**Hand-over after the visit: palletizing arm for cell builders**

The customer supplies companies that build end-of-line packing cells. They want one four-axis palletizing robot arm, on its own pedestal and with a pallet gripper, that these companies can bolt down and connect. 200 a year.

What it must do:
- Carry 180 kg, gripper included, at 3.2 m from its main upright axis.
- Serve pallet places all round it, and set pallets down from the floor to 1.6 m high at 2 m from that axis.
- Make a loaded quarter turn at full reach within 2 s, and return to a spot within ±0.5 mm.
- Keep the load level at all times, even in a power cut, and never drop it when air or power fails.
- Come to rest against solid stops if control is lost at full speed with full load: waist, shoulder and elbow.

What it meets:
- Tool face to ISO 9409-1-125-6-M10, as builders also fit their own grippers.
- Pallets up to 100 kg, each with a lifting block on the deck, 300 to 330 mm across, 400 mm long, 70 mm deep and open underneath.
- Three-phase 400 V and air at 6 bar. The drive cabinet is a separate order and stands beside the cell.
- Fork trucks that lift the arm, with tines up to 120 by 50 mm.

Limits: floor space 1.5 by 2.2 m for the pedestal, and 2,000 kg in all. Dusty halls, 5 to 40 °C.

Price: our works cost should stay under €28,000, without the cabinet.

Our side: machining up to a large gantry mill, gear hobbing but no gear grinding, sheet, tube and welding work, paint, and plastic printing. Foundries, forges, moulders, spring makers, platers and electronics assemblers supply us, and the usual dealers sell drives, bearings and pneumatics.

## Design

**What the load asks**

1. **Load cases.** At full stretch the wrist pivot stands 2.43 m from the shoulder, and a load that is kept level acts on the arm as if it hung there: 180 × 9.81 × 2.43 = 4.3 kN m. The arm's own weight adds rather more than that again. At the waist, load, arm and the motor's rotor carry about 7.9 kJ at 120°/s, so the inertia is 2 × 7,900 / 2.09² = 3,600 kg m².

**Keeping the pallet level without a motor**

2. **Two passive parallelograms level the wrist.** A driven wrist joint would have to hold 180 × 9.81 × 0.32 = 565 N m, more than the tool drive's 410, so it needs another reducer and a larger motor at the arm's far end. It would also depend on a brake in a power cut. Links cost less and hold level unpowered. A triangle on the elbow axis joins the two.

3. **The links stay clear of their flat positions.** The rear parallelogram has a short side of 720 mm and lies flat at 60° of back lean; the shoulder's range ends at 49°. The front one, of 460 mm, lies flat with the forearm 43° up; the range ends at 30°. There its lever is 460 × sin 13° = 103 mm, and the load pulls 565 / 0.103 = 5.5 kN in the link.

4. **The elbow motor sits on the elbow axis.** A push rod from the turret would save 88 kg there. With the arms folded to 20°, though, a 300 mm crank has a lever of only 103 mm, and the 12,000 N m peak would put 117 kN in the rod.

**Carrying the arm's own weight**

5. **A spring can helps the shoulder.** A counterweight for 5.1 kN m at 0.6 m would weigh 870 kg and break the mass limit. Three nested springs pull 5 kN with the lower arm upright and 22 kN with it 95° forward, on a crank of 275 mm. Wires are 20, 16 and 12 mm. The outer one bears about 670 MPa, or some 770 with the coil's curvature, so the springs must be preset, and their fatigue life worked out before release.

6. **Drives.** Torque is motor × ratio × 0.8.

| Axis | Needed, N m | Rated, N m |
|---|---|---|
| Shoulder | 4,900 beyond the springs (estimate) | 38 × 203.5 × 0.8 = 6,190, taken as 6,150 |
| Elbow | 2,150 load + 600 wrist + 220 forearm ≈ 3,000 | 38 × 159 × 0.8 ≈ 4,800 |
| Tool | speeding up a pallet | 6.4 × 81 × 0.8 ≈ 410 |

   The waist, limited by its reducer, is rated at 3,100 N m and peaks at 7,800. All four use bought cycloidal reducers and servo motors with brakes.

**A hollow waist that turns a full circle**

7. **Cables rise through the axis.** The waist motor therefore stands 210 mm to one side and drives a hollow reducer through 32 and 136 teeth. Bundles of 26 and 34 mm lie side by side in 65 mm bell mouths. Each is clamped below and above, and twists between.

8. **The gears are hobbed last.** They are of 42CrMo4, bought hardened and tempered. We cannot grind teeth, and a quench after hobbing would warp them.

9. **The waist stop slides.** A fixed stop would cost part of the circle. A pin under the turret pushes a slider on the base against one of two crush buffers. Each takes 100 kN × 80 mm = 8 kJ.

10. **Elbow stops.** The folding buffer takes 60 kN × 25 mm = 1.5 kJ, against 1.15 kJ plus the arm's weight. Another catches the forearm 2° above its slope range, and a switch on the wrist opens the stop circuit first. At the slope's lower end, 110° below level, the switch acts alone.

**Iron near the floor, aluminium far out**

11. **Twelve sand castings.** At 200 a year patterns pay for themselves, while welded boxes would need many hours each. Nine are ductile iron; forearm, wrist and connector box are A356, the forearm heat-treated to T6. A forearm in iron would weigh some 73 kg more and add 1.2 kN m at the shoulder, which is its whole margin.

12. **The lower arm is a closed box,** 238 by 140 mm with 10 mm walls, of about 440 cm³. Peak drive and springs together give 21 kN m / 440 cm³ = 48 MPa. Draft is 1°, and machined faces have 3 mm of stock.

13. **Seven pivots on taper rollers.** Each has two bearings back to back on a steel pin, with a spacer ground to set the preload, as play in the links would show at the tool. Seal lips face outward, so fresh grease drives dust and old grease out.

**Standing, lifting, gripping**

14. **The pedestal is welded from 28 tubes** of S235, with a bearer under each foot. The foot seats are milled after welding; eight M20 bolts and two dowels hold the base.

15. **Fork tunnels in the base** are 140 by 66 mm, and the connector box stands between them. Two pockets on the turret, 108 by 48 mm inside, are too small for 120 by 50 tines. That they bear the arm on narrower ones isn't shown: plate, welds and the two bolts must be calculated, or the pockets left off.

16. **The gripper holds by shape.** Four toes reach under the block. The jaws' inner faces stand about 290 mm apart when shut, and the toe tips 346 mm when open. A rocker and two ties make the jaws move together. A two-coil valve keeps its position without current, and check valves keep the jaws shut without air.

**Making**
- Castings: cored, the forearm heat-treated, then all machined, most of them on the gantry. The housing is bolted to the turret, as the two in one are too deep for it.
- Plates: laser-cut, drilled and tapped.
- Tubes: sawn, welded, painted.
- Pins, caps, sleeves: turned; bearing seats ground.
- Bell mouths: printed in nylon.
- Springs: coiled, ends ground.

**Assembly and service**
1. Weld the pedestal, mill its seats and anchor it.
2. Join turret, housing, waist reducer and base; add the guard tube and set them on the pedestal. Fit the waist motor and the connector box.
3. Fit the shoulder reducer, then the balancer, closed in a press, and the horn.
4. Fit the lower arm, close the crank's bearings and shim the trunnions. Add the forearm, then the shoulder and elbow motors.
5. Hang the wrist, then triangle, front link and rear link.
6. Fit fork pockets, harness and gripper, fill with grease, and zero each axis with a gauge in its two reamed holes.

Pivots have grease nipples. Crush buffers are changed after one blow.

**Check against the brief**

The changes asked for below aren't yet in the model that follows, and hold up its release.

| Target | Verdict |
|---|---|
| 180 kg | The drives hold it, by the torques above; the forearm's life under it is to be tested, once its window corners are thickened |
| 3.2 m | Met: 450 + 2,432 + 320 = 3,202 mm with the elbow at its 160° limit; with the tool axis 285 mm from the wrist pivot, instead of 320, it would be missed by 32 mm |
| All round | Met, ±180° |
| Floor to 1.6 m high at 2 m | Met: the toes go from the floor up to 1.99 m |
| Quarter turn in 2 s | 2√(1.57 × 3,600 / 7,800) = 1.7 s; to be tested |
| ±0.5 mm | To be tested |
| Level in a power cut | Met by the links within the ranges; in a runaway the load stays level only if the new stops below keep both parallelograms from lying flat |
| No dropped load | To be tested |
| Solid stops | Waist has 0.1 kJ to spare, and only once its drive is cut; pushed on through the 18° of crush it is missed, at 7.9 + 7.8 × 0.31 = 10.3 kJ, so its buffers must take 140 kN × 80 mm = 11.2 kJ, to be tested, and pin, slider, track ends, base and their screws be recalculated; shoulder missed; elbow missed, as with the drive on the folding buffer meets 1.15 + 12 × 0.096 = 2.3 kJ against its 1.5, the one for the upward swing is weaker still, and there is none at the slope's lower end |
| Tool face | Met: six M10 on 125 mm, pilot 80 mm, dowel hole 10 mm |
| Block and 100 kg pallet | Met: about 120 kg remains beside the gripper, and the open toes pass a 330 mm block with 8 mm on each side |
| 400 V, 6 bar | Met: 400 V motors, and cylinders that close with 1,050 N each at 6 bar |
| Tines 120 × 50 | Met by the base's tunnels, 140 × 66 |
| Floor space | Met: 1.3 by 1.9 m over the floor plates, of 1.5 by 2.2 |
| 2,000 kg | Estimated at 1,715 kg; heavy castings could bring it near 1,900; to be weighed |
| Dust, 5 to 40 °C | To be tested |
| €28,000 | Not costed; served by the passive wrist, sand castings and hobbed gears; bought parts, castings and hours must be priced before release |

Trade-offs, all still open:
- The shoulder's rubber buffers hold the arm only at setting-up speed; a full-speed blow crushes them. Crush buffers must replace them, sized for full load and speed with the drive on, and halt the arm before the rear parallelogram lies flat or the balancer's spring plate meets the spring guide; lugs, stop block and its screws must be sized to match.
- The slope stop is sized for the elbow running away alone. It and the folding buffer must be sized for shoulder and elbow running together, drives on, and so must their lugs and the triangle, rear link and pivots, which the slope stop loads hardest with the lower arm leaning right back.
- With the lower arm more than about 40° forward, only the switch keeps the forearm from swinging down past its slope range. A second slope buffer must catch it there, before the front parallelogram lies flat.
- Fully folded, the gripper can reach the shoulder housing. The controller must bar that zone, and the folding stop must act before the gripper strikes if control is lost.
- The forearm's window corners run close to the alloy's endurance by estimate, which is why the casting is heat-treated to T6. They must also be thickened to the usual fatigue margin for castings, at some cost in weight.

design.py (build123d, millimetres) builds the pieces and their assembly, and ends with product, the parts list, where each made piece names the folder of its shop programs. Its other words: bodies: what moves as one, the first standing still; joins: how the copies of a body hold; joints: a tree, each at 0 in the pose drawn; stops: copies that meet at the end of a range; loops: pins that close a linkage; couples: gears, screws, belts and cables; followers: pushed along until they touch; springs: their two ends; cables: drawn only; order: each copy with the way it comes from, and how far; show: about six seconds of the product at work; stands: false if it is held, hung or bolted down; mounted: what a wall, door or bench holds; pushed: stays until it is moved on; carries: the load of its use; yearly: how many are made in a year; spec: the ratings, loads, sizes and flows of such a product; drives: what moves each axis; tools: tool points with their payload; unit: two parts of one bought reducer or screw. Part 1 of 5:

FILE: design.py
"""Four-axis palletizing robot, 180 kg at 3.2 m, on a welded pedestal, with a pallet gripper."""

import math
from collections import defaultdict, namedtuple

from build123d import *


# ---- Linkage. Shoulder housing, arms, links and wrist are drawn in their plane of motion, with z toward the motors' side.
SHOULDER_AT = (450, 408)  # from the waist reducer's seat
ARM_LENGTH, ARM_ANGLE = 1250, 131
FOREARM_LENGTH, FOREARM_ANGLE = 1220, -14.5
REAR_SIDE, REAR_ANGLE = 720, 150  # short side of the rear parallelogram
FRONT_SIDE, FRONT_ANGLE = 460, 43  # short side of the front one
TOOL_X, TOOL_ANGLE = 320, -17
TRUNNION_AT = (-360, 415)
CRANK = 275
LEAN_RANGE, ELBOW_RANGE, SLOPE_RANGE = (-49, 95), (20, 160), (-110, 30)  # lower arm from upright; angle between the arms; forearm from level

# ---- Stations along z
TIP_Z, TIP_BOSS_Z = 46, 48  # near face of the forearm at the wrist, and the seat of the wrist shaft's flange
MOTOR_Z, FACE_Z, CASE_Z, RIM_Z = 116, 92, -5, -50  # motor seat, outer face, reducer seat and rim of both barrels
ARM_Z, ARM_BACK_Z, HEAD_Z = -60, -200, -140
HUB_SEAT_Z, HEAD_SEAT_Z = -123, -122
BALANCER_Z, CRANK_Z = -95, -120
TRIANGLE_Z, TRUSS_Z = -168, (-232, -198)
REAR_LUG_Z, FRONT_LUG_Z = -266, -194  # the rear link passes outside the hub's cap, the front link outside the wrist's cap and the lower arm's head
HORN_LUG_THICK, REAR_LUG_THICK, FRONT_LUG_THICK = 49, 73, 49  # leaning back, the screws of the lower arm's hatch pass 3 mm inside the horn's lug
HORN_Z = (-268, -222)
WALL_Z, POCKET_Z = 50, 62
SWELL, SWELL_X = 13, (590, 680, 935, 1000)  # the hanging load twists the forearm, whose side walls swell inward, between two ramps, where its windows end
WRIST_PLATE_Z = (-116, -58)
PARTING = {"base": 16, "box": 120, "turret": 46, "housing": 60, "horn": -240, "arm": -130, "forearm": 0, "triangle": -215, "link": 0, "wrist": -84, "can": 0}

# ---- Shop sizes
DRAFT, STOCK = 1, 3
PLAY, TIGHT = 0.03, 0.03  # off every spigot, pilot and sliding seat; on every pressed journal
TOOLING_D = 9  # holes by which the castings are screwed to the machine's table
DOWEL, DOWEL_LENGTH, DOWEL_DEPTH = 16, 40, 18  # of the base and the shoulder housing
HORN_DOWEL, HORN_DOWEL_LENGTH, HORN_DOWEL_DEPTH = 12, 28, 14
DIAMOND_PLAY, DIAMOND_LAND, DIAMOND_FLANK = 0.05, 2.5, 30  # a diamond pin's head is ground d6, and relieved to two lands by flanks at this angle
DIAMOND_LEAD, DIAMOND_SUNK = 1, 1  # its lead-in at each end; its round shank ends this far under the joint's face
ZERO_D = 8  # each axis is zeroed by a gauge in two reamed holes, one on each side of its joint
PITCH = {3: 0.5, 4: 0.7, 5: 0.8, 6: 1, 8: 1.25, 10: 1.5, 12: 1.75, 16: 2, 20: 2.5}
CLEARANCE = {3: 3.4, 4: 4.5, 5: 5.5, 6: 6.6, 8: 9, 10: 11, 12: 13.5, 16: 17.5, 20: 22}
SCREW_HEAD = {3: (5.5, 2.5), 4: (7, 3), 5: (8.5, 4), 6: (10, 5), 8: (13, 6), 10: (16, 8), 12: (18, 10), 16: (24, 14), 20: (30, 17)}  # ISO 4762: head, key

Ring = namedtuple("Ring", "pcd count m")
Reducer = namedtuple("Reducer", "name ratio kg flange thick spigot back carrier out centre case_bolts out_bolts")
WAIST_RV = Reducer("hollow cycloidal reducer RV-320C", 35.6, 80, 440, 32, 380, 34, 350, 80, 110, Ring(412, 24, 12), Ring(320, 12, 16))
SHOULDER_RV = Reducer("cycloidal reducer RV-700N", 203.5, 102, 395, 32, 353, 82, 315, 83, 54, Ring(374, 32, 12), Ring(262, 18, 16))
ELBOW_RV = Reducer("cycloidal reducer RV-500N", 159, 57, 325, 32, 284, 72, 253, 65, 54, Ring(304, 24, 12), Ring(214, 24, 12))
TOOL_RV = Reducer("cycloidal reducer RV-100N", 81, 9.5, 189, 23, 160, 30, 136, 53, 32, Ring(175, 16, 8), Ring(116, 12, 8))
SPIGOT_LENGTH, PILOT_DEPTH, SEAT_PLAY = 22, 8, 0.08
Motor = namedtuple("Motor", "name kg side length cap cap_length flange spigot shaft shaft_length key bolts centre_m socket_at plug")
Plug = namedtuple("Plug", "name m rating")
POWER_PLUG, TOOL_PLUG, SIGNAL_PLUG = Plug("Power plug", 28, "7 poles, 630 V 46 A"), Plug("Tool power plug", 23, "6 poles, 630 V 28 A"), Plug("Small plug", 14, "8 poles, 30 V 2 A")
WAIST_MOTOR = Motor("AC servo motor 5.5 kW 400 V 35 N m", 38, 200, 328, 104, 70, 20, 114.3, 35, 79, (10, 8, 50), Ring(230, 4, 12), 12, 215, POWER_PLUG)
ARM_MOTOR = Motor("AC servo motor 6 kW 400 V 38 N m", 31, 180, 275, 124, 50, 20, 114.3, 35, 79, (10, 8, 50), Ring(200, 4, 12), 12, 210, POWER_PLUG)
TOOL_MOTOR = Motor("AC servo motor 2 kW 400 V 6.4 N m", 8.5, 100, 240, 92, 45, 12, 95, 19, 55, (6, 6, 32), Ring(115, 4, 8), 6, 190, TOOL_PLUG)
SHAFT_SHOULDER = 6
Rollers = namedtuple("Rollers", "d count angle lean apex reach")  # as on the bearings' data sheets
ROLLERS = {30207: Rollers(8.7, 17, 13.856, 11.931, -117.359, 129.395), 30210: Rollers(9.4, 20, 15.996, 14.12, -127.99, 143.474), 30214: Rollers(12.9, 20, 15.996, 14.144, -179.922, 199.5)}
Pivot = namedtuple("Pivot", "name bearing bore od width cup cone abutment grams collar seal_od seal_w sleeve thread pitch nut nut_d nut_w tab eye length cap bolts")
LINK_PIVOT = Pivot("Link", 30207, 35, 72, 18.25, 15, 17, 67, 320, 45, 62, 8, 8, 35, 1.5, 7, 52, 8, 6, 102, 64, 10, Ring(87, 6, 5))
WRIST_PIVOT = Pivot("Main", 30210, 50, 90, 21.75, 17, 20, 85, 540, 60, 80, 8, 14, 50, 1.5, 10, 70, 11, 6, 128, 78, 11, Ring(109, 6, 6))
HUB_PIVOT = Pivot("Hub", 30214, 70, 125, 26.25, 21, 24, 118, 1250, 90, 110, 12, 16, 70, 2, 14, 92, 12, 8, 166, 92, 15, Ring(146, 6, 6))
EYE_GAP, SHANK, TAB_WASHER, PIN_WASHER, CAP_GRIP = 2, 30, 1.5, 6, 5
PIN_WASHER_RIM, PIN_WASHER_RECESS = 12, 20  # a pin's washer spans the lug's bore: it is thick at the rim, and the screw's head is sunk in it
SEAL_LEAD = (1.5, 3.5)  # depth and length of the cone that opens a seal's lip as the eye goes over the collar
HUB_PILOT, HUB_BOLTS, HUB_FLANGE = 60, Ring(132, 8, 12), 20
TIP_R, WRIST_SHAFT, WRIST_TIGHT = 63, 64, 0.06  # the wrist shaft is pressed through the whole tip of the forearm: 1.4 kN m bears on the bore with 14 MPa
WRIST_FLANGE, WRIST_BOLTS = (104, 14), Ring(84, 6, 8)
COLUMN_Z = FRONT_LUG_Z + LINK_PIVOT.length + EYE_GAP
GEAR_BEARING, GEAR_BALLS = (100, 125, 13), Ring(112.5, 33, 6.25)
TUBE_SEAL = (80, 100, 10)
NEEDLE, NEEDLE_SEAL, THRUST_WASHER = (40, 47, 16), (40, 47, 4), (40.1, 55, 1.5)
SHIM, CAN_PLAY = (40.1, 50, 1), 0.25  # at each side of the balancer
PLUG_M, PLUG_PITCH, PLUG_LENGTH = 10, 1, 8  # DIN 906
GREASE_NIPPLE_D = 6  # thread, major diameter
GREASE_NIPPLE_DEEP = 5.5  # length of the thread
GREASE_NIPPLE_AF = 7  # hexagon, across flats
GREASE_NIPPLE_BODY = 3  # height of the hexagon
GREASE_NIPPLE_ANGLE = 0  # the head's lean from the thread's axis
GREASE_NIPPLE_Z = 3  # height at which the head's axis leaves the thread's
GREASE_NIPPLE_OUT = 0  # along the head's axis to its foot
GREASE_NIPPLE_HEAD = 6.5  # diameter of the head's bead, which the coupler grips

# ---- Pedestal
FRAME_WIDTH, FRAME_FRONT, FRAME_BACK = 1080, -1080, 610
TUBE, TUBE_WALL, TUBE_R, POST = 80, 4, 2, 100  # the radius is the inner one
FLOOR_PLATE, FLOOR_LIP = (1300, 630, 12), 105
ANCHORS = [(-540, -285), (0, -285), (540, -285), (-620, 10), (620, 10), (-620, 265), (620, 265)]
TOP_THICK, TOP_SEAT, TOP_OPENING = 25, 23, 570  # the seats of the four feet are milled after welding
BEARER, BEARER_X = 60, 285  # the tubes under the feet
FRAME_TOP = FLOOR_PLATE[2] + 2 * TUBE + POST

# ---- Base and connector box
FOOT, FOOT_SIDE, FOOT_THICK, BASE_REAR = 410, 436, 32, -378
FORK_WAY = (280, 420, 88, 154)  # y and z of the two tunnels by which a fork truck lifts the robot; its centre of mass lies between them
FOOT_PADS = [(i * 262, j * 282) for i in (-1, 1) for j in (-1, 1)]
BASE_TOP, BASE_DECK = 240, 47
BASE_BOLTS = [(i * x, j * y) for x, y in ((240, 348), (330, 255)) for i in (-1, 1) for j in (-1, 1)]
BASE_DOWELS, WAIST_ZERO = [(292, 312), (-292, -312)], (-214, 126)
GUARD_BOLTS, GUARD_BORE, GUARD_RIM, GUARD_FLANGE = Ring(116, 4, 6), 72, 132, 8
MOUTH_BORE, MOUTH_R, MOUTH_HEIGHT, MOUTH_SLEEVE, MOUTH_GRIP = 65, 13, 14, (70, 20), 7  # a bell mouth lines each end of the guard tube; the upper one turns with the turret
WIDE_WASHER = (6.4, 18, 1.6)  # DIN 9021, under the screws that bear on nylon
BOX, BOX_WALL, BOX_AT = (172, 520, 124), 6, (0, 90)  # it stands between the ways of the two tines
BOX_SCREWS = [(x, y) for x in (-44, 44) for y in (-150, 150)]
PANEL_SCREWS = [(side * (BOX[0] / 2 - 7), y) for side in (-1, 1) for y in (-225, -75, 75, 225)]
PANEL_THICK, GASKET_THICK = 4, 1.5
BOX_COVER, BOX_COVER_SCREWS = (104, 96, 2), [(x, y) for x in (-44, 44) for y in (-40, 40)]
SOCKETS_Y, SOCKET_SCREWS = (-190, -10), [(x, y) for x in (-51.5, 51.5) for y in (-16, 16)]  # heavy connector, size 16 B
BOARD, BOARD_Y, BOARD_SCREWS = (90, 70, 1.6), 200, [(x, y) for x in (-40, 40) for y in (-30, 30)]
BOARD_PLUGS = [(x, -27) for x in (-25, -9, 7, 23)]  # JST XH, one for each encoder
HOLDER_AT, HOLDER_PEGS, PEG_D = (-25, 20), [(2.75, 6), (49.23, -6)], 2.64  # cell holder Keystone 2460
AIR_INLETS, EARTH_STUD = [(-35, 90), (-35, 122)], (45, 90)

# ---- Turret
GEAR_MODULE, PINION_TEETH, GEAR_TEETH, BACKLASH = 2.5, 32, 136, 0.06
PINION_Z = GEAR_MODULE * (PINION_TEETH + GEAR_TEETH) / 2
GEAR_Y, GEAR_WIDTH, GEAR_BORE, GEAR_BOLTS = 46, 19.5, 124, Ring(148, 8, 8)
GEAR_BEARING_Y, DECK_Y, GEAR_CASE_Y, PAD_Y = 78, 52, 108, 185
PINION_Y, PINION_FACE, PINION_RECESS = 43, 26, 41
DECK_Z = 310
HOUSING_SEAT = 53  # the shoulder housing is bolted to the turret, as the two in one are too deep for the gantry
HOUSING_BOLTS = [(x, y) for x in (-243, 243, 305) for y in (-68, 26)] + [(-243, -21), (305, -21)]  # the five in the front foot hold 7.3 kN m by friction, of the 6.5 that the waist asks
HOUSING_DOWELS, HOUSING_BOLT_SEAT = [(274, -74), (-228, -44.5)], 24  # a dowel in the front foot and a diamond pin in the rear one, so that the balancer's cheek stands true
CABLE_ARCH, ARCH_RIB = (-15, 268, 120), 22
SHOULDER_ZERO, ARM_ZERO, ZERO_RADIUS = 88, -27, 262  # the holes are in line with the lower arm 25 degrees back
HEAD_ZERO, FOREARM_ZERO, HEAD_ZERO_RADIUS = 109, 199, 177  # in line with the arms square to each other
WAIST_FILLER, FILLER_Y, WAIST_VENT = (112, -186), 114, (-294, 76)  # grease is pumped in at the filler until it comes out beside the pinion
BARREL_PORTS = [(-30, 118), (30, -118)]
HOUSING_BOSS_Z, HOUSING_PAD = 102, [(-222, 402), (-172, 402)]
RIB_PAD, RIB_PAD_HOLES = ((126, 510), 13), [(-25, 0), (25, 0)]  # for the user's own cable clip
HORN_BOLTS = [(-170, 28), (170, 28), (-170, 78), (-90, 78), (90, 78), (170, 78)]
HORN_SINK = 20  # the bolts' heads lie under a harness plate
HORN_DOWELS, HORN_HOLE = [(-130, 78), (130, 78)], (-240, 405)
OVERRUN, STOP_RADIUS, BUFFER, BUFFER_STUD, STOP_LUG = 3, 258, 50, 28, 44  # the buffers stand this many degrees beyond the ranges
STOP_BLOCK, STOP_SUNK, STOP_GRIP, STOP_SCREWS = (50, 70, 80), 8, 60, [(0, -17), (0, 17)]  # the block stands in a pocket, whose walls take the blow
Crash = namedtuple("Crash", "d length nose kilonewtons stroke grams")  # a buffer that crushes under an even force, and is changed after one blow
CRASH_STUD = 20
# The waist's stop: a pin under the turret pushes a slider on the base against one buffer or the other, so that it goes half a turn each way.
# With 180 kg at full reach and speed the waist carries 7.9 kJ, its rotor included; each buffer takes 8, in 18 degrees
WAIST_BUFFER = Crash(50, 110, 30, 100, 80, 550)
STOP_PIN_AT, STOP_PIN_D, STOP_PIN_DROP = (258, -21), 45, 40
SLIDER_FOOT, SLIDER_POST, SLIDER_HEIGHT, SLIDER_PLAY = (104, 72, 22), 50, 154, 0.5  # the foot's length, width and thickness; the post is square
TRACK_AT, TRACK_WIDTH, TRACK_TOP, TRACK_AXIS = (-250, -STOP_PIN_AT[1], 164), 108, 238, 49  # the middle of the T-slot's floor; the buffers' axis above it
TRACK_END, TRACK_SCREWS = 25, [(x, y) for x in (-39, 39) for y in (-12, 12)]
# The elbow's stop: a buffer under a lug of the forearm meets the lower arm's flank 1 degree beyond the range.
# With 180 kg at full speed the elbow carries 1.15 kJ, its rotor included; the buffer halts that and the arm's weight in 5 degrees
ELBOW_BUFFER = Crash(50, 60, 44, 60, 25, 300)
ARM_FLANKS, ELBOW_STOP, ELBOW_LEAD = (-133, 105), (260, -102), 0.5  # down the lower arm, and along z; the draft adds 0.5 degrees to the lead
# The slope's stop: the back of that lug meets a buffer on the triangle 2 degrees beyond the range, 11 before the front parallelogram lies flat.
# Buffer and weight halt the elbow's 1.15 kJ in 6 degrees, and the buffer is solid in 7
SLOPE_BUFFER = Crash(40, 60, 34, 25, 40, 180)
SLOPE_STOP, SLOPE_STOP_Z, SLOPE_LEAD = (330, 26), -116, 1.4  # radius and angle of the lug's face; the draft of both lugs adds 0.6 degrees to the lead
FOREARM_LUG_Z = -138  # the front link passes 5 mm outside it
FORK_X, FORK_BOLTS, FORK_THICK = 30, [(-135, 24), (135, 24)], 25
FORK_TUBE, FORK_WALL, FORK_SPAN, FORK_Y, FORK_GUSSET = (120, 60, 190), 6, 434, -10, (110, 60, 12)

# ---- Balancer
CAN_D, CAN_WALL, CAN_SEAT, CAN_ENDS, CAN_BOSS = 240, 8, 212, (-315, 383), 134
CAN_COLLAR, CAN_DRAIN_AT = (248, 50), (-60, -128)
CAN_BOLTS = Ring(226, 12, 8)
CHEEK_SPAN, TRUNNION_D, TRUNNION_FLANGE, TRUNNION_BOLTS = 200, 56, 14, Ring(136, 4, 8)
ROD_D, ROD_PLAY, ROD_THREAD, ROD_PITCH, ROD_LENGTH, BUSH_D = 45, 0.1, 30, 2, 687, 55
ROD_EYE, SPRING_PLATE, SPRING_STEP, CAN_SPIGOT = 100, 38, 8, 6
BUSH_TIGHT, ROD_LOCK_AT = 0.1, (-78, 0)
FRONT_CAP, CAP_NOSE, REAR_CAP, CAP_PLAY = 24, 48, 12, 0.2
SPRING_GUIDE, GUIDE_SEAT = (78, 90, 225), 80  # a tube on the front cap keeps the inner spring straight; the other two are too stout to buckle
Spring = namedtuple("Spring", "outer wire coils free hand")
SPRINGS = {"Outer": Spring(206, 20, 10.5, 780, "right"), "Middle": Spring(158, 16, 13, 715, "left"), "Inner": Spring(118, 12, 17, 685, "right")}  # together 5 kN with the lower arm upright, 22 at full stretch

# ---- Wrist
WRIST_SEAT_Y, WRIST_PAD_Y = -195, -128
FLANGE_R, FLANGE_THICK, FLANGE_PILOT, FLANGE_BOLTS = 87, 34, 80, Ring(125, 6, 10)  # ISO 9409-1-125-6-M10
TERMINAL_AT, TERMINAL_SCREWS, TERMINAL_PORTS = (TOOL_X + 107, -100), [(-34, -22), (-34, 22)], [(-20, 138), (20, 138), (0, 108)]
# The switch on the wrist sees a steel cam on the forearm's tip all through the slope's range, and opens where the cam ends, or if it is lost
LIMIT_Z, LIMIT_GAP, CAM_LEAD = -34, 2, 1  # the switch is assured to 3.2 mm; the cam ends this many degrees beyond the range
CAM_SEAT, CAM_THICK, CAM_Z, CAM_RUN_OUT = 60, 4, (-37, -5), 9  # the seat's radius is milled with the shaft's bore
CAM_SCREWS, CAM_SCREW_Z, CAM_SLOT = (-45, 45), -13, 4  # on its two slots the cam is set to trip at the upper end, within 2 degrees either way
TIP_LUG = (-22, 90)

# ---- Harness
TURRET_BUNDLE, ARM_BUNDLE = 26, 34
Gland = namedtuple("Gland", "m length flats high nut_flats nut at")
GLANDS = {TURRET_BUNDLE: Gland(40, 15, 53, 46, 50, 9.5, (-20, -45)), ARM_BUNDLE: Gland(50, 16, 60, 48, 60, 10, (-20, 45))}  # in the connector box's floor
CLAMP_HEIGHT, CLAMP_FOOT, CLAMP_SCREWS = 32, 9, [(0, -34), (0, 34)]
STRAP_THICK, STRAP_SCREWS = 8, [(-170, 0), (-125, 0)]
HATCHES, HATCH_SCREWS = [(470, -15), (760, -15)], [(x, y) for x in (-45, 45) for y in (-42, 42)]
HUB_COVER, HUB_COVER_BOLTS, HUB_BRACKET_BOLTS, HUB_CLAMP = 6, Ring(330, 8, 6), Ring(70, 4, 6), 185
CLAMP_PAD_Z = 96
TURRET_CLAMPS, HORN_CLAMPS = [(-262, 200), (-186, 200)], [((-305, 165), 180), ((170, 78), 0)]  # held at the horn's toe, the shoulder's loop swings clear over the connector box
HORN_PLATE_SCREWS = [(x, y) for x in (-100, -60) for y in (-24, 24)]
# Below and above the guard tube each bundle is clamped, so that it hangs free in the tube and twists between the two
BASE_CLAMP_X, WALL_CLAMP, ROOF_CLAMP, ROOF_RIB_Y = -235, (-136, 186), (-174, 33), 150
FOREARM_CLAMPS, FOREARM_PAD_Z = [(772, 4), (1076, 10)], 72
WRIST_CLAMP, WRIST_CLAMP_Z = ((146, -78), -32), 58
ELBOW_STRAP, TRIANGLE_STRAP = ((98, 238), 104), ((165, 324), 0)

# ---- Gripper
POST_LENGTH, POST_TUBE, POST_WALL, POST_HEAD, POST_FOOT, POST_SPIGOT = 223, 83, 8, 26, 15, 4
POST_BOLTS, POST_DOWELS = [(x, y) for x in (-24, 24) for y in (-64, 64)], [(-64, 0), (64, 0)]
GRIPPER, GRIPPER_TOP, GRIPPER_SIDE = (556, 376, 245), 15, 12
SIDE_SCREWS, SIDE_LEGS, WINDOW = (-250, -120, 120, 250), 140, (45, 230, -156, -26)
SKIRT_THICK, SKIRT_TABS, SKIRT_SCREWS = 3, -106, [(-30, -128), (30, -128)]
BEAM, BEAM_SCREWS = (80, 120), [(x, y) for x in (-24, 24) for y in (-40, -78)]
CYLINDER, CYLINDER_Z, CYLINDER_SCREWS, STROKE = (65.5, 95, 103), -97, [(x, y) for x in (-23.25, 23.25) for y in (-23.25, 23.25)], 50
RAIL, RAIL_AT, RAIL_SCREWS = (234, 20, 17.5), (161, 115), [(x, 0) for x in (-90, -30, 30, 90)]
CARRIAGES_X, CARRIAGE_HEIGHT, CARRIAGE_SCREWS = (86, 188), 30, [(x, y) for x in (-18, 18) for y in (-16, 16)]  # two on each rail take the grip's moment as 1.4 kN each
JAW_FLANGE, JAW_LENGTH, JAW_WALL = (-85, 72, 15), 300, 20
FINGER_THICK, FINGER_SCREWS = 12, [(10, -30), (10, -88)]
ROCKER_ARM, ROCKER_EYE, ROCKER_THICK, ROCKER_BUSH, SHOULDER_SCREW = 40, 12, 15, (10.04, 12), (10, 16, 8, 13)  # a rocker and two ties make the jaws move as one; ISO 7379
SENSOR, SENSOR_AT, SENSOR_SCREWS = (38, 28, 12), (255, -120), [(-12, 0), (12, 0)]
JAW_SWITCHES = [(x, -152.5) for x in (72, 250)]  # shut and open
JUNCTION_AT, JUNCTION_SCREWS = (-40, -155), [(-42, 0), (42, 0)]
VALVE_AT, VALVE_SCREWS, HOSE_HOLE = (-195, -60), [(-8, -9), (8, -9)], (103, -165)
PRESSURE_Z, PRESSURE_SCREWS = -65, [(0, -26), (0, 26)]


# ---- Places worked out from the linkage
def polar(radius, angle, centre=(0, 0)):
    return centre[0] + radius * math.cos(math.radians(angle)), centre[1] + radius * math.sin(math.radians(angle))


def ring(bolts, centre=(0, 0)):
    return [polar(bolts.pcd / 2, 360 * (k + 0.5) / bolts.count, centre) for k in range(bolts.count)]


def spin(angle):
    return Rot(0, 0, angle)


def moved(spots, at, angle=0):
    return [tuple((Pos(*at) * spin(angle) * Pos(*spot)).position)[:2] for spot in spots]


REAR_PIN, FRONT_PIN = polar(REAR_SIDE, REAR_ANGLE), polar(FRONT_SIDE, FRONT_ANGLE)
HORN_PIN = polar(REAR_SIDE, REAR_ANGLE, SHOULDER_AT)
CRANK_PIN = polar(CRANK, ARM_ANGLE + 90, SHOULDER_AT)
BALANCER_LENGTH = math.dist(TRUNNION_AT, CRANK_PIN)
BALANCER_ANGLE = math.degrees(math.atan2(CRANK_PIN[1] - TRUNNION_AT[1], CRANK_PIN[0] - TRUNNION_AT[0]))
ROD_START = BALANCER_LENGTH - ROD_EYE - ROD_LENGTH
SPRING_START = ROD_START - len(SPRINGS) * SPRING_STEP
SPRING_LENGTH = CAN_ENDS[1] - CAN_SPIGOT - SPRING_START
SPRING_SEATS = {name: SPRING_START + k * SPRING_STEP for k, name in enumerate(SPRINGS)}
FITTED = {name: SPRING_LENGTH - 2 * k * SPRING_STEP for k, name in enumerate(SPRINGS)}
EYE_HALF = (LINK_PIVOT.length + EYE_GAP) / 2

FLIP, UPRIGHT, ALONG_X = Rot(180, 0, 0), Rot(90, 0, 0), Rot(0, 90, 0)
BASE = Pos(0, 0, FRAME_TOP + TOP_SEAT)
WAIST = BASE * Pos(0, 0, BASE_TOP + WAIST_RV.out)
TURRET = WAIST * UPRIGHT
SHOULDER = TURRET * Pos(*SHOULDER_AT)
ARM = SHOULDER * spin(ARM_ANGLE)
HEAD = ARM * Pos(ARM_LENGTH, 0)
TRIANGLE = HEAD * spin(-ARM_ANGLE)
FOREARM = TRIANGLE * spin(FOREARM_ANGLE)
WRIST = FOREARM * Pos(FOREARM_LENGTH, 0) * spin(-FOREARM_ANGLE)
TOOL_SEAT = WRIST * Pos(TOOL_X, WRIST_SEAT_Y) * UPRIGHT
TOOL = TOOL_SEAT * spin(-TOOL_ANGLE)
FLANGE = TOOL * Pos(0, 0, TOOL_RV.out + FLANGE_THICK)
HAND = FLANGE * Pos(0, 0, POST_LENGTH) * FLIP
CAN = TURRET * Pos(*TRUNNION_AT, BALANCER_Z) * spin(BALANCER_ANGLE)
BALANCER = CAN * ALONG_X
BOX_PLANE = Plane((BASE_REAR, *BOX_AT), x_dir=(0, 0, 1), z_dir=(-1, 0, 0))
PANEL = BASE * BOX_PLANE.location * Pos(0, 0, BOX[2] + GASKET_THICK)

SLIDER_TRAVEL = round((STOP_PIN_D + SLIDER_POST) / 2 + STOP_PIN_AT[0] * math.radians(OVERRUN))  # each way from the middle
TRACK_HALF = SLIDER_TRAVEL + SLIDER_POST / 2 + WAIST_BUFFER.length
TRACK = Plane(TRACK_AT, x_dir=(0, 1, 0))
TRACK_ENDS = [Plane(TRACK.location * spin(turn) * Pos(0, -TRACK_HALF, TRACK_AXIS) * UPRIGHT) for turn in (-90, 90)]
BASE_RIB_Z = BOX_AT[1] + GLANDS[ARM_BUNDLE].at[0] + CLAMP_HEIGHT
BASE_CLAMPS = {bundle: (BASE_CLAMP_X, gland.at[1]) for bundle, gland in GLANDS.items()}
MOUTH_SCREWS = [(side * GUARD_BOLTS.pcd / 2, 0) for side in (-1, 1)]
TRUNNION_SCREWS = moved(ring(TRUNNION_BOLTS), (0, 0), 45)


# ---- Features. Each works on the piece being built, from a plane whose z points out of the metal, and is noted in FEATURES.
FEATURES = []
LOW = (Align.CENTER, Align.CENTER, Align.MIN)


def front(z, at=(0, 0)):
    return Plane((*at, z), x_dir=(1, 0, 0), z_dir=(0, 0, 1))


def back(z, at=(0, 0)):
    return Plane((*at, z), x_dir=(1, 0, 0), z_dir=(0, 0, -1))


def opposite(on, thick):
    return Plane(on.origin - on.z_dir * thick, x_dir=on.x_dir, z_dir=-on.z_dir)


def behind(spots):
    """The same spots as a back plane has them."""
    return [(x, -y) for x, y in spots]


def lathed(profile):
    """A solid of revolution about z from (radius, z) corners."""
    return Solid.revolve(Face(Wire.make_polygon([(r, 0, z) for r, z in profile])), 360, Axis.Z)


def sleeve(inner, outer, z0, z1):
    return lathed([(inner / 2, z0), (outer / 2, z0), (outer / 2, z1), (inner / 2, z1)])


def block(x0, x1, y0, y1, z0, z1):
    return Solid.make_box(x1 - x0, y1 - y0, z1 - z0, Plane((x0, y0, z0)))


def cut(kind, on, spots, tool, **sizes):
    FEATURES.append(dict(kind=kind, on=on, spots=list(spots), **sizes))
    add([on.location * Pos(*spot) * tool for spot in spots], mode=Mode.SUBTRACT)


def faced(on, d, inner=0, spots=((0, 0),)):
    cut("face", on, spots, sleeve(0, d, 0, 2 * STOCK), d=d, inner=inner)


def faced_strip(on, length, width, high=2 * STOCK):
    cut("strip", on, [(0, 0)], block(-length / 2, length / 2, -width / 2, width / 2, 0, high), length=length, width=width, high=high)


def skimmed(on, length, depth, wide=10):
    """A side face along the plane's x; the metal lies toward -y."""
    cut("side", on, [(0, 0)], block(-length / 2, length / 2, 0, wide, -depth, 0), length=length, depth=depth, wide=wide)


def bored(on, d, depth, cored=0, spots=((0, 0),), lead=0, over=0):
    """A round seat, opened from a cored hole; lead is its lead-in chamfer, over the metal that may stand above the plane."""
    mouth = [(d / 2, -lead), (d / 2 + lead, 0)] if lead else []
    top = over + 0.5
    cut("bore", on, spots, lathed([(0, -depth), (d / 2, -depth), *mouth, (d / 2 + lead, top), (0, top)]), d=d, depth=depth, cored=cored, lead=lead, over=over)


def back_chamfered(on, d, lead):
    """A lead-in at the far end of a bore, cut through that bore; here the plane's z points into the metal."""
    cut("back_chamfer", on, [(0, 0)], lathed([(0, 0), (d / 2 + lead, 0), (d / 2, lead), (0, lead)]), d=d, lead=lead)


def pocketed(on, length, width, depth):
    shape = oblong(-length / 2, length / 2, -width / 2, width / 2, 10)
    cut("recess", on, [(0, 0)], Pos(0, 0, 1) * Solid.extrude(shape.face(), (0, 0, -depth - 1)), length=length, width=width, depth=depth)


def t_slotted(on, length, width, high, throat, depth):
    """A T-slot along the plane's x, open at both ends; the plane is its floor, and its throat is opened from a cast groove."""
    tool = block(-length / 2, length / 2, -width / 2, width / 2, 0, high) + block(-length / 2, length / 2, -throat / 2, throat / 2, 0, depth + 1)
    cut("t_slot", on, [(0, 0)], tool, length=length, width=width, high=high, throat=throat, depth=depth)


def rim_milled(on, radius, half, depth, cutter=20):
    """A round seat on an outside rim, half degrees to each side of the plane's x, with the cutter's run-outs."""
    with BuildSketch(mode=Mode.PRIVATE) as swept:
        SlotArc(Edge.make_circle(radius + cutter / 2, start_angle=-half, end_angle=half), cutter)
    cut("rim", on, [(0, 0)], Solid.extrude(swept.face(), (0, 0, -depth)), radius=radius, half=half, depth=depth, cutter=cutter)


def drilled(on, spots, d, depth, kind="drill"):
    cut(kind, on, spots, sleeve(0, d, -depth, 1), d=d, depth=depth)


def tapped(on, spots, m, depth, pitch=None, through=0):
    """A tapped hole; through is the depth to which its core hole goes on."""
    pitch = pitch or PITCH[m]
    core = [(0, -through), ((m - pitch) / 2, -through), ((m - pitch) / 2, -depth)] if through else [(0, -depth)]
    cut("tap", on, spots, lathed([*core, (m / 2, -depth), (m / 2, 1), (0, 1)]), d=m, depth=depth, pitch=pitch, through=through)


def counterbored(on, spots, m, depth, sink):
    drilled(on, spots, CLEARANCE[m], depth)
    bored(on, math.ceil(SCREW_HEAD[m][0] * 1.07), sink, CLEARANCE[m], spots)


def grease_ports(on, spots, through):
    tapped(on, spots, PLUG_M, PLUG_LENGTH + 2, PLUG_PITCH, through)


def nipple_port(on, at, through):
    tapped(on, [at], GREASE_NIPPLE_D, GREASE_NIPPLE_DEEP + 3.5, through=through)


def zero_hole(on, at, depth):
    drilled(on, [at], ZERO_D, depth, "ream")


def turned(profile, threads=()):
    """The turned body of a piece; threads are (diameter, pitch, free end, inner end)."""
    FEATURES.append(dict(kind="turn", profile=profile, threads=threads))
    add(lathed(profile))


def plate(sketch, thick):
    FEATURES.append(dict(kind="plate", face=sketch.face(), thick=thick))
    extrude(sketch, thick, dir=(0, 0, 1))


# ---- Cast shapes
def outline(corners=(), rounds=(), blend=0, less=()):
    """A polygon of (x, y, corner radius), joined by the circles in rounds and bitten by those in less; blend rounds the corners that are left."""
    with BuildSketch() as sketch:
        if corners:
            points = [c[:2] for c in corners]
            turn = sum(a[0] * b[1] - a[1] * b[0] for a, b in zip(points, points[1:] + points[:1]))
            Polygon(*(points if turn > 0 else points[::-1]), align=None)
            for x, y, radius in (c for c in corners if len(c) == 3):
                fillet(sketch.vertices().sort_by_distance((x, y, 0))[0], radius)
        for circles, mode in ((rounds, Mode.ADD), (less, Mode.SUBTRACT)):
            for x, y, radius in circles:
                with Locations((x, y)):
                    Circle(radius, mode=mode)
        if blend:
            fillet([v for v in sketch.vertices() if is_corner(v, sketch.edges())], blend)
    return sketch.sketch


def is_corner(vertex, edges):
    a, b = [e.tangent_at(t) for e in edges for t in (0, 1) if (e.position_at(t) - Vector(vertex)).length < 1e-4]
    return abs(a.dot(b)) < 0.9999


def oblong(x0, x1, y0, y1, radius):
    return outline([(x0, y0, radius), (x1, y0, radius), (x1, y1, radius), (x0, y1, radius)])


def disc(at, radius):
    return outline(rounds=[(*at, radius)])


def through_y(sketch, y0=-1000, y1=1000):
    """A prism along y from an outline in x and z."""
    return Solid.extrude(Plane.XZ.offset(-y0) * sketch.face(), (0, y1 - y0, 0))


def through_x(sketch, x0, x1):
    """A prism along x from an outline in y and z."""
    return Solid.extrude(Plane.YZ.offset(x0) * sketch.face(), (x1 - x0, 0, 0))


def drawn(sketch, start, end, edge=0, trim=None):
    """An outline drawn from start to end along z, narrowing by the draft, less trim, with its far edge rounded."""
    solid = Solid.extrude_taper(sketch.face(), (0, 0, abs(end - start)), DRAFT)
    solid = Pos(0, 0, start) * (solid if end > start else solid.mirror(Plane.XY))
    if trim:
        solid = (solid - trim).solid()
    if edge:
        crown = [e for f in solid.faces() if f.normal_at().Z * (end - start) > 0.3 * abs(end - start) for e in f.edges()]
        solid = solid.fillet(edge, [e for e in crown if sum(e.is_same(other) for other in crown) == 1])
    return solid


def slab(sketch, z0, z1, parting, edges=(0, 0), trims=(None, None)):
    """An outline drawn both ways from the parting."""
    return drawn(sketch, parting, z0, edges[0], trims[0]) + drawn(sketch, parting, z1, edges[1], trims[1])


def blended(body, radius, *bosses):
    """Joins the bosses to the body, each with a fillet round its foot."""
    for boss in bosses:
        joined = (body + boss).solid()
        body = joined.fillet(radius, [e for e in new_edges(body, boss, combined=joined) if all(s.shell().distance_to(e @ 0.5) < 0.01 for s in (body, boss))])
    return body


def window(sketch, parting, reach=60):
    """An opening that narrows from both sides to the parting."""
    return drawn(sketch, parting + reach, parting) + drawn(sketch, parting - reach, parting)


def round_core(profile, at=(0, 0), length=35):
    """A core along z through (radius, z) corners, with a tapered print at each end."""
    (r0, z0), (r1, z1) = profile[0], profile[-1]
    return Pos(*at) * lathed([(0, z0 - length), (r0 - 2, z0 - length), *profile, (r1 - 2, z1 + length), (0, z1 + length)])


def cast(body, cores):
    add(body)
    add(cores, mode=Mode.SUBTRACT)


# ---- Pivots. z runs from the face that the pin's collar bears on, through the eye, to the cap.
def stations(p):
    """Where the first cone's back, the first cup's front, the sleeve, the second cup's back and the second cone's back lie."""
    collar = EYE_GAP + p.seal_w + 1
    return collar, collar + p.width - p.cup, collar + p.width, collar + p.width + p.sleeve, collar + 2 * p.width + p.sleeve


def eye_boss(p, on, parting):
    ends = [(on.origin + on.z_dir * s).Z for s in (EYE_GAP, p.length + STOCK)]
    return slab(disc(tuple(on.origin)[:2], p.eye / 2 + 0.5), min(ends), max(ends), parting, (2, 2))


def eye_core(p, on):
    seal, seat, step = p.seal_od / 2 - STOCK, p.od / 2 - STOCK, stations(p)[1] + STOCK
    return on.location * round_core([(seal, 0), (seal, step), (seat, step), (seat, p.length + STOCK + 1)])


def eye_seats(p, on):
    mouth = on.offset(p.length)
    faced(mouth, p.eye + 4, p.od - 2 * STOCK)
    bored(mouth, p.od, p.length - stations(p)[1], p.od - 2 * STOCK, lead=2.7)  # the chamfer holds the cap's O-ring
    bored(on.offset(stations(p)[1]), p.abutment, stations(p)[1] - EYE_GAP - p.seal_w, p.seal_od - 2 * STOCK)  # the data sheet's abutment bore runs up to the seal, and leaves 3 mm free before the cage
    bored(opposite(on, -EYE_GAP), p.seal_od, stations(p)[1] - EYE_GAP + STOCK + 0.5, p.seal_od - 2 * STOCK, lead=1)
    tapped(mouth, ring(p.bolts), p.bolts.m, 13)


def lug_core(p, on, thick):
    seat, recess = p.bore / 2 - STOCK, p.bore / 2 + 7 - STOCK
    return on.location * round_core([(recess, -thick - 1), (recess, -SHANK - 1 - STOCK), (seat, -SHANK - 1 - STOCK), (seat, STOCK + 1)], length=25)


def lug_seats(p, on, thick, cored=True):
    """The pin's bore, and the recess for its washer on the lug's other side."""
    other = opposite(on, thick)
    bored(on, p.bore, SHANK + 2, (p.bore - 2 * STOCK) * cored, lead=1)
    bored(other, p.bore + 14, thick - SHANK - 1, (p.bore + 14 - 2 * STOCK) * cored)
    if p is LINK_PIVOT:
        tapped(other, [(0, -42), (0, 42)], 8, 12)  # for the press that drives the pin out


def buffer_seat(lug, z):
    """The face of a stop lug at z; lug is that face's place on the parting, with y toward the buffer."""
    return Plane(lug * Rot(math.copysign(DRAFT, z - lug.position.Z) - 90, 0, 0) * Pos(0, lug.position.Z - z))


def barrel_core(rv, at):
    seat, flange, floor = rv.spigot / 2 - STOCK, rv.flange / 2 + 5, CASE_Z + rv.back + 5
    shaft = ARM_MOTOR.spigot / 2 - STOCK
    return round_core([(flange + 1, RIM_Z - 1), (flange, CASE_Z - STOCK), (seat, CASE_Z - STOCK), (seat - 1, floor - 5), (seat - 6, floor), (shaft, floor), (shaft, MOTOR_Z + STOCK + 1)], at)


def motor_seat(motor, on, depth):
    bored(on, motor.spigot, PILOT_DEPTH, motor.spigot - 2 * STOCK, lead=1)
    tapped(on, ring(motor.bolts), motor.bolts.m, depth)


def reducer_seat(rv, on):
    bored(on, rv.spigot + SEAT_PLAY, SPIGOT_LENGTH + 2, rv.spigot - 2 * STOCK - 2, lead=1)
    tapped(on, ring(rv.case_bolts), rv.case_bolts.m, 2 * rv.case_bolts.m + 2)


def barrel_seats(rv, at):
    faced(front(MOTOR_Z, at), 270, ARM_MOTOR.spigot - 2 * STOCK)
    motor_seat(ARM_MOTOR, front(MOTOR_Z, at), 24)
    bored(back(CASE_Z - STOCK, at), rv.flange + 6, STOCK, rv.spigot - 2 * STOCK)
    reducer_seat(rv, back(CASE_Z, at))


# ---- Base
BASE_DRAIN = Plane((0, -258, BASE_TOP - 37), x_dir=(1, 0, 0), z_dir=(0, -1, 0))


def base_casting():
    p, top, rear = PARTING["base"], BASE_TOP + PILOT_DEPTH, BASE_REAR - 5
    side = [(FOOT, 245, 50), (262, FOOT_SIDE, 50), (-255, FOOT_SIDE, 50), (rear + 6, 330, 30)]
    body = slab(outline(side + [(x, -y, r) for x, y, r in side[::-1]]), 4, FOOT_THICK, p, (2, 6))
    body += [drawn(disc(at, 87), p, -STOCK, 2) for at in FOOT_PADS]
    cone = lathed([(0, p), (362, p), (356, 72), (222, 176), (202, 196), (200, top + STOCK), (0, top + STOCK)])
    body = blended(body, 10, cone.fillet(30, [e for e in cone.edges().filter_by(GeomType.CIRCLE) if 70 < e.center().Z < 200]))
    body += drawn(oblong(-150, 150, 2 - FOOT_SIDE, FOOT_SIDE - 2, 12), p, 168, 8)
    body += drawn(oblong(-34, 34, BASE_DRAIN.origin.Y - 0.7, -185, 6), 160, 216, 3)
    body += drawn(oblong(rear, -100, -190, 190, 14), p, 172, 10)
    (x, y, bed), wide, long, groove = TRACK_AT, TRACK_WIDTH / 2 + 4, TRACK_HALF + STOCK + 4, SLIDER_POST / 2 - 1
    body += drawn(oblong(x - wide, x + wide, y - long, y + long, 8), p, TRACK_TOP, 2)
    body += drawn(oblong(x, -135, y - 112, y + 112, 10), 150, TRACK_TOP - 4, 4)
    body -= drawn(oblong(x - groove, x + groove, y - long - 9, y + long + 9, 4), TRACK_TOP + 1, bed + STOCK)
    under, web, pilot = BASE_TOP - BASE_DECK - STOCK, BASE_TOP - 16, WAIST_RV.carrier / 2 - STOCK
    hollow = lathed([(0, -45), (343, -45), (347, p), (342, 64), (212, 165), (185, under), (138, under), (128, web), (74, web), (66, under), (37, under), (37, BASE_TOP + STOCK),
                     (pilot, BASE_TOP + STOCK), (pilot, top + STOCK + 1), (pilot - 2, top + 35), (0, top + 35)])
    hollow += slab(oblong(-137, 137, 15 - FOOT_SIDE, FOOT_SIDE - 15, 12), -40, 155, p, (0, 8))
    hollow += slab(oblong(rear + 30, -100, -177, 177, 12), -38, 159, p, (0, 8))
    hollow += slab(oblong(rear - 45, -300, -100, 100, 12), -36, 140, p, (0, 8))  # cable way to the connector box
    hollow -= [drawn(oblong(x - wide + 2, x + wide - 2, -200, 200, 8), under - 2, bed - 16, 6), drawn(oblong(BASE_CLAMP_X - 12, BASE_CLAMP_X + 12, -90, 90, 6), bed, BASE_RIB_Z, 1)]
    inner, outer, floor, roof = FORK_WAY
    for turn in (spin(0), spin(180)):
        hollow -= turn * through_x(oblong(inner - 12, FOOT_SIDE + 20, floor - 12, roof + 30, 16), -FOOT, FOOT)
        hollow += [turn * through_x(oblong(*FORK_WAY, 8), -195, 195), turn * slab(oblong(-210, 210, inner - 8, FOOT_SIDE + 40, 8), -20, roof + 4, p) - body]
    return body, [hollow]

def make_base():
    top, under = front(BASE_TOP + PILOT_DEPTH), back(BASE_TOP - BASE_DECK)
    with BuildPart() as base:
        cast(*base_casting())
        drilled(front(FOOT_THICK), [(i * 172, j * 388) for i in (-1, 1) for j in (-1, 1)], TOOLING_D, FOOT_THICK, "tooling")
        faced(back(0), 178, spots=FOOT_PADS)
        bored(under.offset(STOCK), 28, STOCK, spots=ring(WAIST_RV.out_bolts))
        faced(under, GUARD_RIM + 4, 74)
        bored(under, TUBE_SEAL[0] + 3.2, 2.8, 74)  # for the guard tube's O-ring
        faced(top, 406, WAIST_RV.carrier - 2 * STOCK)
        bored(top, WAIST_RV.carrier + SEAT_PLAY, PILOT_DEPTH, 74, lead=1)
        bored(front(BASE_TOP), TUBE_SEAL[0], BASE_DECK + 1, 74, lead=0.5)
        skimmed(Plane((BASE_REAR, 0, 2), x_dir=(0, -1, 0), z_dir=(0, 0, -1)), 384, 172)
        drilled(front(FOOT_THICK), BASE_BOLTS, CLEARANCE[20], FOOT_THICK + 1)
        drilled(front(BASE_TOP), ring(WAIST_RV.out_bolts), CLEARANCE[16], BASE_DECK + 1)
        tapped(under, ring(GUARD_BOLTS), 6, 14)
        tapped(BOX_PLANE, BOX_SCREWS, 8, 18)
        drilled(front(FOOT_THICK), BASE_DOWELS, DOWEL, FOOT_THICK + 1, "ream")
        zero_hole(front(TRACK_TOP), WAIST_ZERO, 14)
        t_slotted(TRACK, 2 * TRACK_HALF + 40, SLIDER_FOOT[1] + 2 * SLIDER_PLAY, SLIDER_FOOT[2] + SLIDER_PLAY, SLIDER_POST + 4 * SLIDER_PLAY, TRACK_TOP - TRACK_AT[2])
        for end in TRACK_ENDS:
            skimmed(Plane((*tuple(end.origin)[:2], TRACK_TOP), x_dir=-end.x_dir), TRACK_WIDTH + 8, 60)
            tapped(end, TRACK_SCREWS, 12, 28)
        tapped(back(BASE_RIB_Z), behind(s for at in BASE_CLAMPS.values() for s in moved(CLAMP_SCREWS, at)), 6, 12)
        drilled(front(BASE_TOP), [(0, -150)], 8, BASE_TOP - BASE_DRAIN.origin.Z)
        grease_ports(BASE_DRAIN, [(0, 0)], 113)
    return base.part


BOX_END = Plane(Pos(0, BOX[1] / 2, PARTING["box"]) * Rot(-90 - DRAFT, 0, 0) * Pos(0, PARTING["box"] - BOX[2] / 2))


def connector_box_casting():
    (high, wide, deep), p = BOX, PARTING["box"]
    body = slab(oblong(-high / 2, high / 2, -wide / 2, wide / 2, 16), 0, deep + STOCK, p, (6, 0))
    x, y = high / 2 - 14, wide / 2 - 10
    floor, rim = oblong(-x - 7, x + 7, -y - 3, y + 3, 10), oblong(-x, x, -y, y, 10)
    hollow = Solid.make_loft([Pos(0, 0, BOX_WALL) * floor.wire(), Pos(0, 0, p) * rim.wire()])  # the walls thicken toward the rim, which feeds them
    hollow += [drawn(rim, p, deep + 40), *(drawn(disc(gland.at, gland.m / 2 + 0.6), BOX_WALL + 1, -30) for gland in GLANDS.values())]
    hollow += [through_y(oblong(-34, 34, 32, 92, 8), y - 5, y + 30), slab(oblong(-45, 45, y + 2, y + 50, 6), 22, p + 2, p) - body]
    return body, [hollow]


def make_connector_box():
    with BuildPart() as box:
        cast(*connector_box_casting())
        drilled(front(BOX_WALL), BOX_SCREWS, CLEARANCE[8], BOX_WALL + 1, "tooling")
        faced_strip(Plane((0, 0, BOX[2]), x_dir=(0, 1, 0)), BOX[1] + 4, BOX[0] + 4)
        tapped(front(BOX[2]), PANEL_SCREWS, 5, 13)
        tapped(BOX_END, BOX_COVER_SCREWS, 4, 12)
    return box.part


# ---- Turret; z is the waist's axis
TURRET_VENT = Plane((0, *WAIST_VENT), x_dir=(1, 0, 0), z_dir=(0, -1, 0))


def turret_casting():
    p, far, near, motor = PARTING["turret"], STOCK + 1 - HORN_Z[1], -DECK_Z - STOCK, (0, -PINION_Z)
    body = slab(outline([(-268, far, 50), (268, far, 50), (268, near, 70), (-268, near, 110)]), 4, DECK_Y, p, (3, 4))
    bays = [[(120, -256), (210, -256), (252, -214), (252, -112), (120, -112)], [(204, 140), (252, 140), (252, 190), (236, 206), (204, 206)]]
    walls = [(0, 0, 232), (-14, -80, 192), (14, -80, 192)]  # the bays keep outside the reducer's seat and the gear case
    body -= [drawn(outline([(side * x, y) for x, y in bay], less=walls, blend=8), 3, 38, 5) for bay in bays for side in (-1, 1)]
    body += drawn(disc((0, 0), WAIST_RV.flange / 2 + 1.5), p, -STOCK)
    body = blended(body, 3, drawn(outline([(-204, far, 18), (204, far, 18), (204, -270, 190), (-204, -270, 190)]), p, GEAR_CASE_Y, 14))
    toe = through_y(outline([(305, 4), (338, p), (400, p), (400, 4)]))
    body += [drawn(oblong(-266, -210, -FACE_Z, -RIM_Z, 6), p, HOUSING_SEAT + STOCK), slab(oblong(210, 340, -FACE_Z, -RIM_Z, 6), 8, HOUSING_SEAT + STOCK, p) - toe]
    body = blended(body, 4, drawn(oblong(-68, 68, -PINION_Z - 72, -104, 30), p, PAD_Y - 6))
    body += drawn(oblong(-106, 106, -PINION_Z - 103, -100, 12), PAD_Y - 26, PAD_Y + STOCK, 2)
    body += drawn(disc(WAIST_FILLER, 15), GEAR_CASE_Y - 5, FILLER_Y, 2)
    body += drawn(oblong(-15, 15, WAIST_VENT[0] - 0.5, -PINION_Z, 5), p, WAIST_VENT[1] + 15, 4)
    body = blended(body, 3, Pos(*ROOF_CLAMP) * drawn(oblong(-12, 12, -44, 44, 5), GEAR_CASE_Y - 5, ROOF_RIB_Y, 1))
    seat, shaft, tube = WAIST_RV.spigot / 2 - STOCK, WAIST_MOTOR.spigot / 2 - STOCK, TUBE_SEAL[1] / 2 - STOCK
    room = drawn(outline([(-188, 178, 30), (188, 178, 30), (188, -252, 174), (-188, -252, 174)], [(0, 0, 184)]), 37, GEAR_CASE_Y - 15) - sleeve(0, 164, GEAR_BEARING_Y, GEAR_CASE_Y)
    room += [round_core([(seat, -STOCK - 1), (seat, 38), (tube, 38), (tube, GEAR_CASE_Y + 1)]), drawn(oblong(-50, 50, -PINION_Z, -120, 20), 60, PAD_Y - 30, 6),
             Pos(*motor) * lathed([(0, 38), (shaft, 38), (shaft, PAD_Y + STOCK + 1), (shaft - 2, PAD_Y + 40), (0, PAD_Y + 40)])]
    return body, [room, slab(oblong(-130, 130, near - 30, -84, 12), 20, PAD_Y - 16, p) - body]


def make_turret():
    under, pad, seat, roof = back(0), front(PAD_Y, (0, -PINION_Z)), front(HOUSING_SEAT), front(GEAR_CASE_Y)
    near, far = (Plane(UPRIGHT * face.location) for face in (front(DECK_Z, (FORK_X, 0)), back(HORN_Z[1])))
    with BuildPart() as turret:
        cast(*turret_casting())
        drilled(front(DECK_Y), [(-240, 170), (240, 170), (-190, -272), (235, -260)], TOOLING_D, DECK_Y, "tooling")
        faced(under, WAIST_RV.flange + 6, WAIST_RV.spigot - 2 * STOCK)
        reducer_seat(WAIST_RV, under)
        bored(back(GEAR_BEARING_Y), GEAR_BEARING[1] + PLAY / 2, GEAR_BEARING[2], TUBE_SEAL[1] - 2 * STOCK, lead=1)
        bored(back(GEAR_BEARING_Y + GEAR_BEARING[2]), TUBE_SEAL[1] + 16, 1.5, TUBE_SEAL[1] - 2 * STOCK)
        bored(back(4), 32, HOUSING_BOLT_SEAT - 4, spots=behind(HOUSING_BOLTS))
        bored(back(4, STOP_PIN_AT), STOP_PIN_D, HOUSING_SEAT - 3, lead=1)
        zero_hole(front(DECK_Y), WAIST_ZERO, DECK_Y - 2)
        faced(pad, 300, WAIST_MOTOR.spigot - 2 * STOCK)
        motor_seat(WAIST_MOTOR, pad, 30)
        bored(roof, TUBE_SEAL[1], 17, TUBE_SEAL[1] - 2 * STOCK, lead=1)
        tapped(roof, MOUTH_SCREWS, 6, 9)
        tapped(front(ROOF_RIB_Y), moved(CLAMP_SCREWS, ROOF_CLAMP), 6, 12)
        for x0, x1 in ((-270, -208), (208, 344)):
            faced_strip(Plane(((x0 + x1) / 2, -(FACE_Z + RIM_Z) / 2, HOUSING_SEAT), x_dir=(0, 1, 0)), FACE_Z - RIM_Z + 2, x1 - x0, STOCK + 1)
        skimmed(front(GEAR_CASE_Y, (0, -HORN_Z[1])), 500, GEAR_CASE_Y - 2)
        skimmed(Plane((0, -DECK_Z, DECK_Y), x_dir=(-1, 0, 0)), 480, DECK_Y - 2)
        drilled(seat, HOUSING_BOLTS, CLEARANCE[20], HOUSING_SEAT)
        drilled(seat, HOUSING_DOWELS, DOWEL, DOWEL_DEPTH, "ream")
        tapped(near, FORK_BOLTS, 20, 39)
        tapped(far, behind(HORN_BOLTS), 16, 28)
        drilled(far, behind(HORN_DOWELS), HORN_DOWEL, HORN_DOWEL_DEPTH, "ream")
        grease_ports(front(FILLER_Y), [WAIST_FILLER], 26)
        grease_ports(TURRET_VENT, [(0, 0)], 34)
    return turret.part


SHOULDER_LUGS = [Pos(*SHOULDER_AT) * spin(90 - lean - side * OVERRUN) * Pos(STOP_RADIUS, 0) * spin(90 - 90 * side) * Pos(0, -STOP_BLOCK[1] / 2 - BUFFER, PARTING["housing"])
                 for lean, side in zip(LEAN_RANGE, (-1, 1))]
SHOULDER_STOPS = [buffer_seat(lug, -18) for lug in SHOULDER_LUGS]


def shoulder_housing_casting():
    p, (sx, sy), foot, arch = PARTING["housing"], SHOULDER_AT, HOUSING_SEAT - STOCK - 1, GEAR_CASE_Y + 4
    feet = [(-264, foot), (-210, foot), (-210, arch, 18), (210, arch, 18), (210, foot), (341, foot)]
    wall = outline([*feet, (600, 250), (sx, sy), (330, 588), (60, 506, 900), (-350, 506), (-424, 352), (-264, 108, 60)], [(*TRUNNION_AT, 93), (sx, sy, 222)], 9)
    body = slab(wall, WALL_Z, FACE_Z, p, (4, 8))
    pockets = [outline([(-290, 478), (62, 478, 900), (300, 548), (300, 134), (-240, 134), (-380, 338)], less=[(*TRUNNION_AT, 112), (sx, sy, 186), (*CABLE_ARCH[:2], CABLE_ARCH[2] + ARCH_RIB)], blend=14),
               outline([(326, 78, 10), (486, 196, 10), (326, 222, 14)])]
    body -= [drawn(pocket, FACE_Z + 1, POCKET_Z, 6) for pocket in pockets]
    body -= [window(disc((163, 385), 56), p), window(outline(rounds=[CABLE_ARCH]), p)]
    nose = drawn(outline([(212, foot), (337, foot), (594, 254), (sx, sy), (250, 330), (180, 140), (212, arch + 4)], [(sx, sy, 221)], 12), p, RIM_Z, 8)
    bays = [[(232, 104, 14), (310, 104, 14), (310, 212, 14), (256, 272, 10), (212, 150, 30)], [(328, 78, 12), (455, 168, 10), (328, 198, 14)]]
    body += nose - [drawn(outline(bay), RIM_Z - 1, WALL_Z, 6) for bay in bays]
    body += drawn(oblong(-263, -211, foot, 104, 10), p, RIM_Z, 7)
    body += drawn(disc(SHOULDER_AT, 176), p, HOUSING_BOSS_Z, 8)
    body = blended(body, 5, drawn(oblong(sx - 96, sx + 96, sy - 96, sy + 96, 24), p, MOTOR_Z + STOCK, 2), drawn(oblong(-236, -156, 386, 418, 8), p, FACE_Z - 2, 3))
    body += [drawn(disc(TRUNNION_AT, 84), p, BALANCER_Z + CHEEK_SPAN + STOCK, 3), drawn(oblong(-284, -164, 152, 248, 10), p, CLAMP_PAD_Z, 3)]
    body += Pos(*RIB_PAD[0]) * spin(RIB_PAD[1]) * drawn(oblong(-38, 38, -8, 8, 6), FACE_Z - 2, CLAMP_PAD_Z, 1.5)
    body += slab(outline([(sx - 30, sy + 205, 4), (sx + 50, sy + 205, 4), (sx + 24, sy + 278, 12), (sx - 4, sy + 278, 12)]), 40, 80, p, (3, 3))
    body += [lug * Pos(x, 0, -p) * slab(oblong(-46, 46, -STOP_LUG, 0, 6), RIM_Z + 2, top, p, (2, edge)) for lug, x, top, edge in zip(SHOULDER_LUGS, (22, -22), (p + 1, 72), (0, 2))]
    trunnion = round_core([(TRUNNION_D / 2 - STOCK, WALL_Z - 1), (TRUNNION_D / 2 - STOCK, MOTOR_Z)], TRUNNION_AT)
    return body, [barrel_core(SHOULDER_RV, SHOULDER_AT), trunnion]


def trunnion_seat(on, thick):
    faced(on, 172, TRUNNION_D - 2 * STOCK)
    bored(on, TRUNNION_D, thick + 0.5, TRUNNION_D - 2 * STOCK, lead=1)
    tapped(on, TRUNNION_SCREWS, 8, 17)


def make_shoulder_housing():
    sole, boss = Plane.XZ.offset(-HOUSING_SEAT), front(HOUSING_BOSS_Z, SHOULDER_AT)
    with BuildPart() as housing:
        cast(*shoulder_housing_casting())
        drilled(front(POCKET_Z), [(-60, 445), (-210, 300)], TOOLING_D, POCKET_Z - WALL_Z + 1, "tooling")
        drilled(boss, BARREL_PORTS, TOOLING_D, 35, "tooling")
        barrel_seats(SHOULDER_RV, SHOULDER_AT)
        trunnion_seat(front(BALANCER_Z + CHEEK_SPAN, TRUNNION_AT), BALANCER_Z + CHEEK_SPAN - WALL_Z)
        for x, length in ((-237, 60), (279, 144)):
            skimmed(Plane((x, HOUSING_SEAT, FACE_Z), x_dir=(-1, 0, 0)), length, FACE_Z - RIM_Z - 1)
        tapped(sole, behind(HOUSING_BOLTS), 20, 37)
        drilled(sole, behind(HOUSING_DOWELS), DOWEL, DOWEL_LENGTH - DOWEL_DEPTH + 2, "ream")
        zero_hole(front(80), polar(ZERO_RADIUS, SHOULDER_ZERO, SHOULDER_AT), 41)
        for seat in SHOULDER_STOPS:
            tapped(seat, [(0, 0)], 10, BUFFER_STUD + 3)
        tapped(front(CLAMP_PAD_Z), [s for at in TURRET_CLAMPS for s in moved(CLAMP_SCREWS, at)] + moved(RIB_PAD_HOLES, *RIB_PAD), 6, 12)
        tapped(back(WALL_Z, WALL_CLAMP), CLAMP_SCREWS, 6, 15)
        tapped(front(FACE_Z - 2), HOUSING_PAD, 8, 16)
        grease_ports(boss, BARREL_PORTS, 35)
    return housing.part


def horn_casting():
    p, (outer, inner), pin = PARTING["horn"], HORN_Z, back(REAR_LUG_Z, HORN_PIN)
    shape = outline([(-250, 8, 20), (212, 8, 20), (212, 122, 30), (-108, 122, 170), (-108, 760), (-226, 806), (-440, 458), (-436, 360), (-250, 110, 80)],
                    [(*TRUNNION_AT, 96), (*HORN_PIN, 67)], 30)
    ramp = Solid.extrude(Plane.YZ.offset(-600) * outline([(560, outer - 10), (680, p - 4.5, 60), (900, p - 4.5), (900, outer - 10)]).face(), (1200, 0, 0))
    body = slab(shape, outer, inner + 2, p, (3, 6), (ramp, None))
    pocket = outline([(-300, 596), (-136, 556), (-136, 200), (-276, 200), (-380, 340), (-395, 480)], less=[(*TRUNNION_AT, 100)], blend=16)
    body += drawn(oblong(-204, 204, 12, 104, 10), p, inner + STOCK + 2, 2)
    body += [slab(disc(HORN_PIN, 63), REAR_LUG_Z - STOCK, REAR_LUG_Z + HORN_LUG_THICK, p, (2, 6)), drawn(disc(TRUNNION_AT, 84), p, BALANCER_Z - CHEEK_SPAN - STOCK, 3)]
    seat = TRUNNION_D / 2 - STOCK
    return body, [lug_core(LINK_PIVOT, pin, HORN_LUG_THICK), round_core([(seat, BALANCER_Z - CHEEK_SPAN - 4), (seat, p), (48, p), (50, inner + 4)], TRUNNION_AT),
                  slab(pocket, outer + 16, inner + 32, p, (6, 0))]
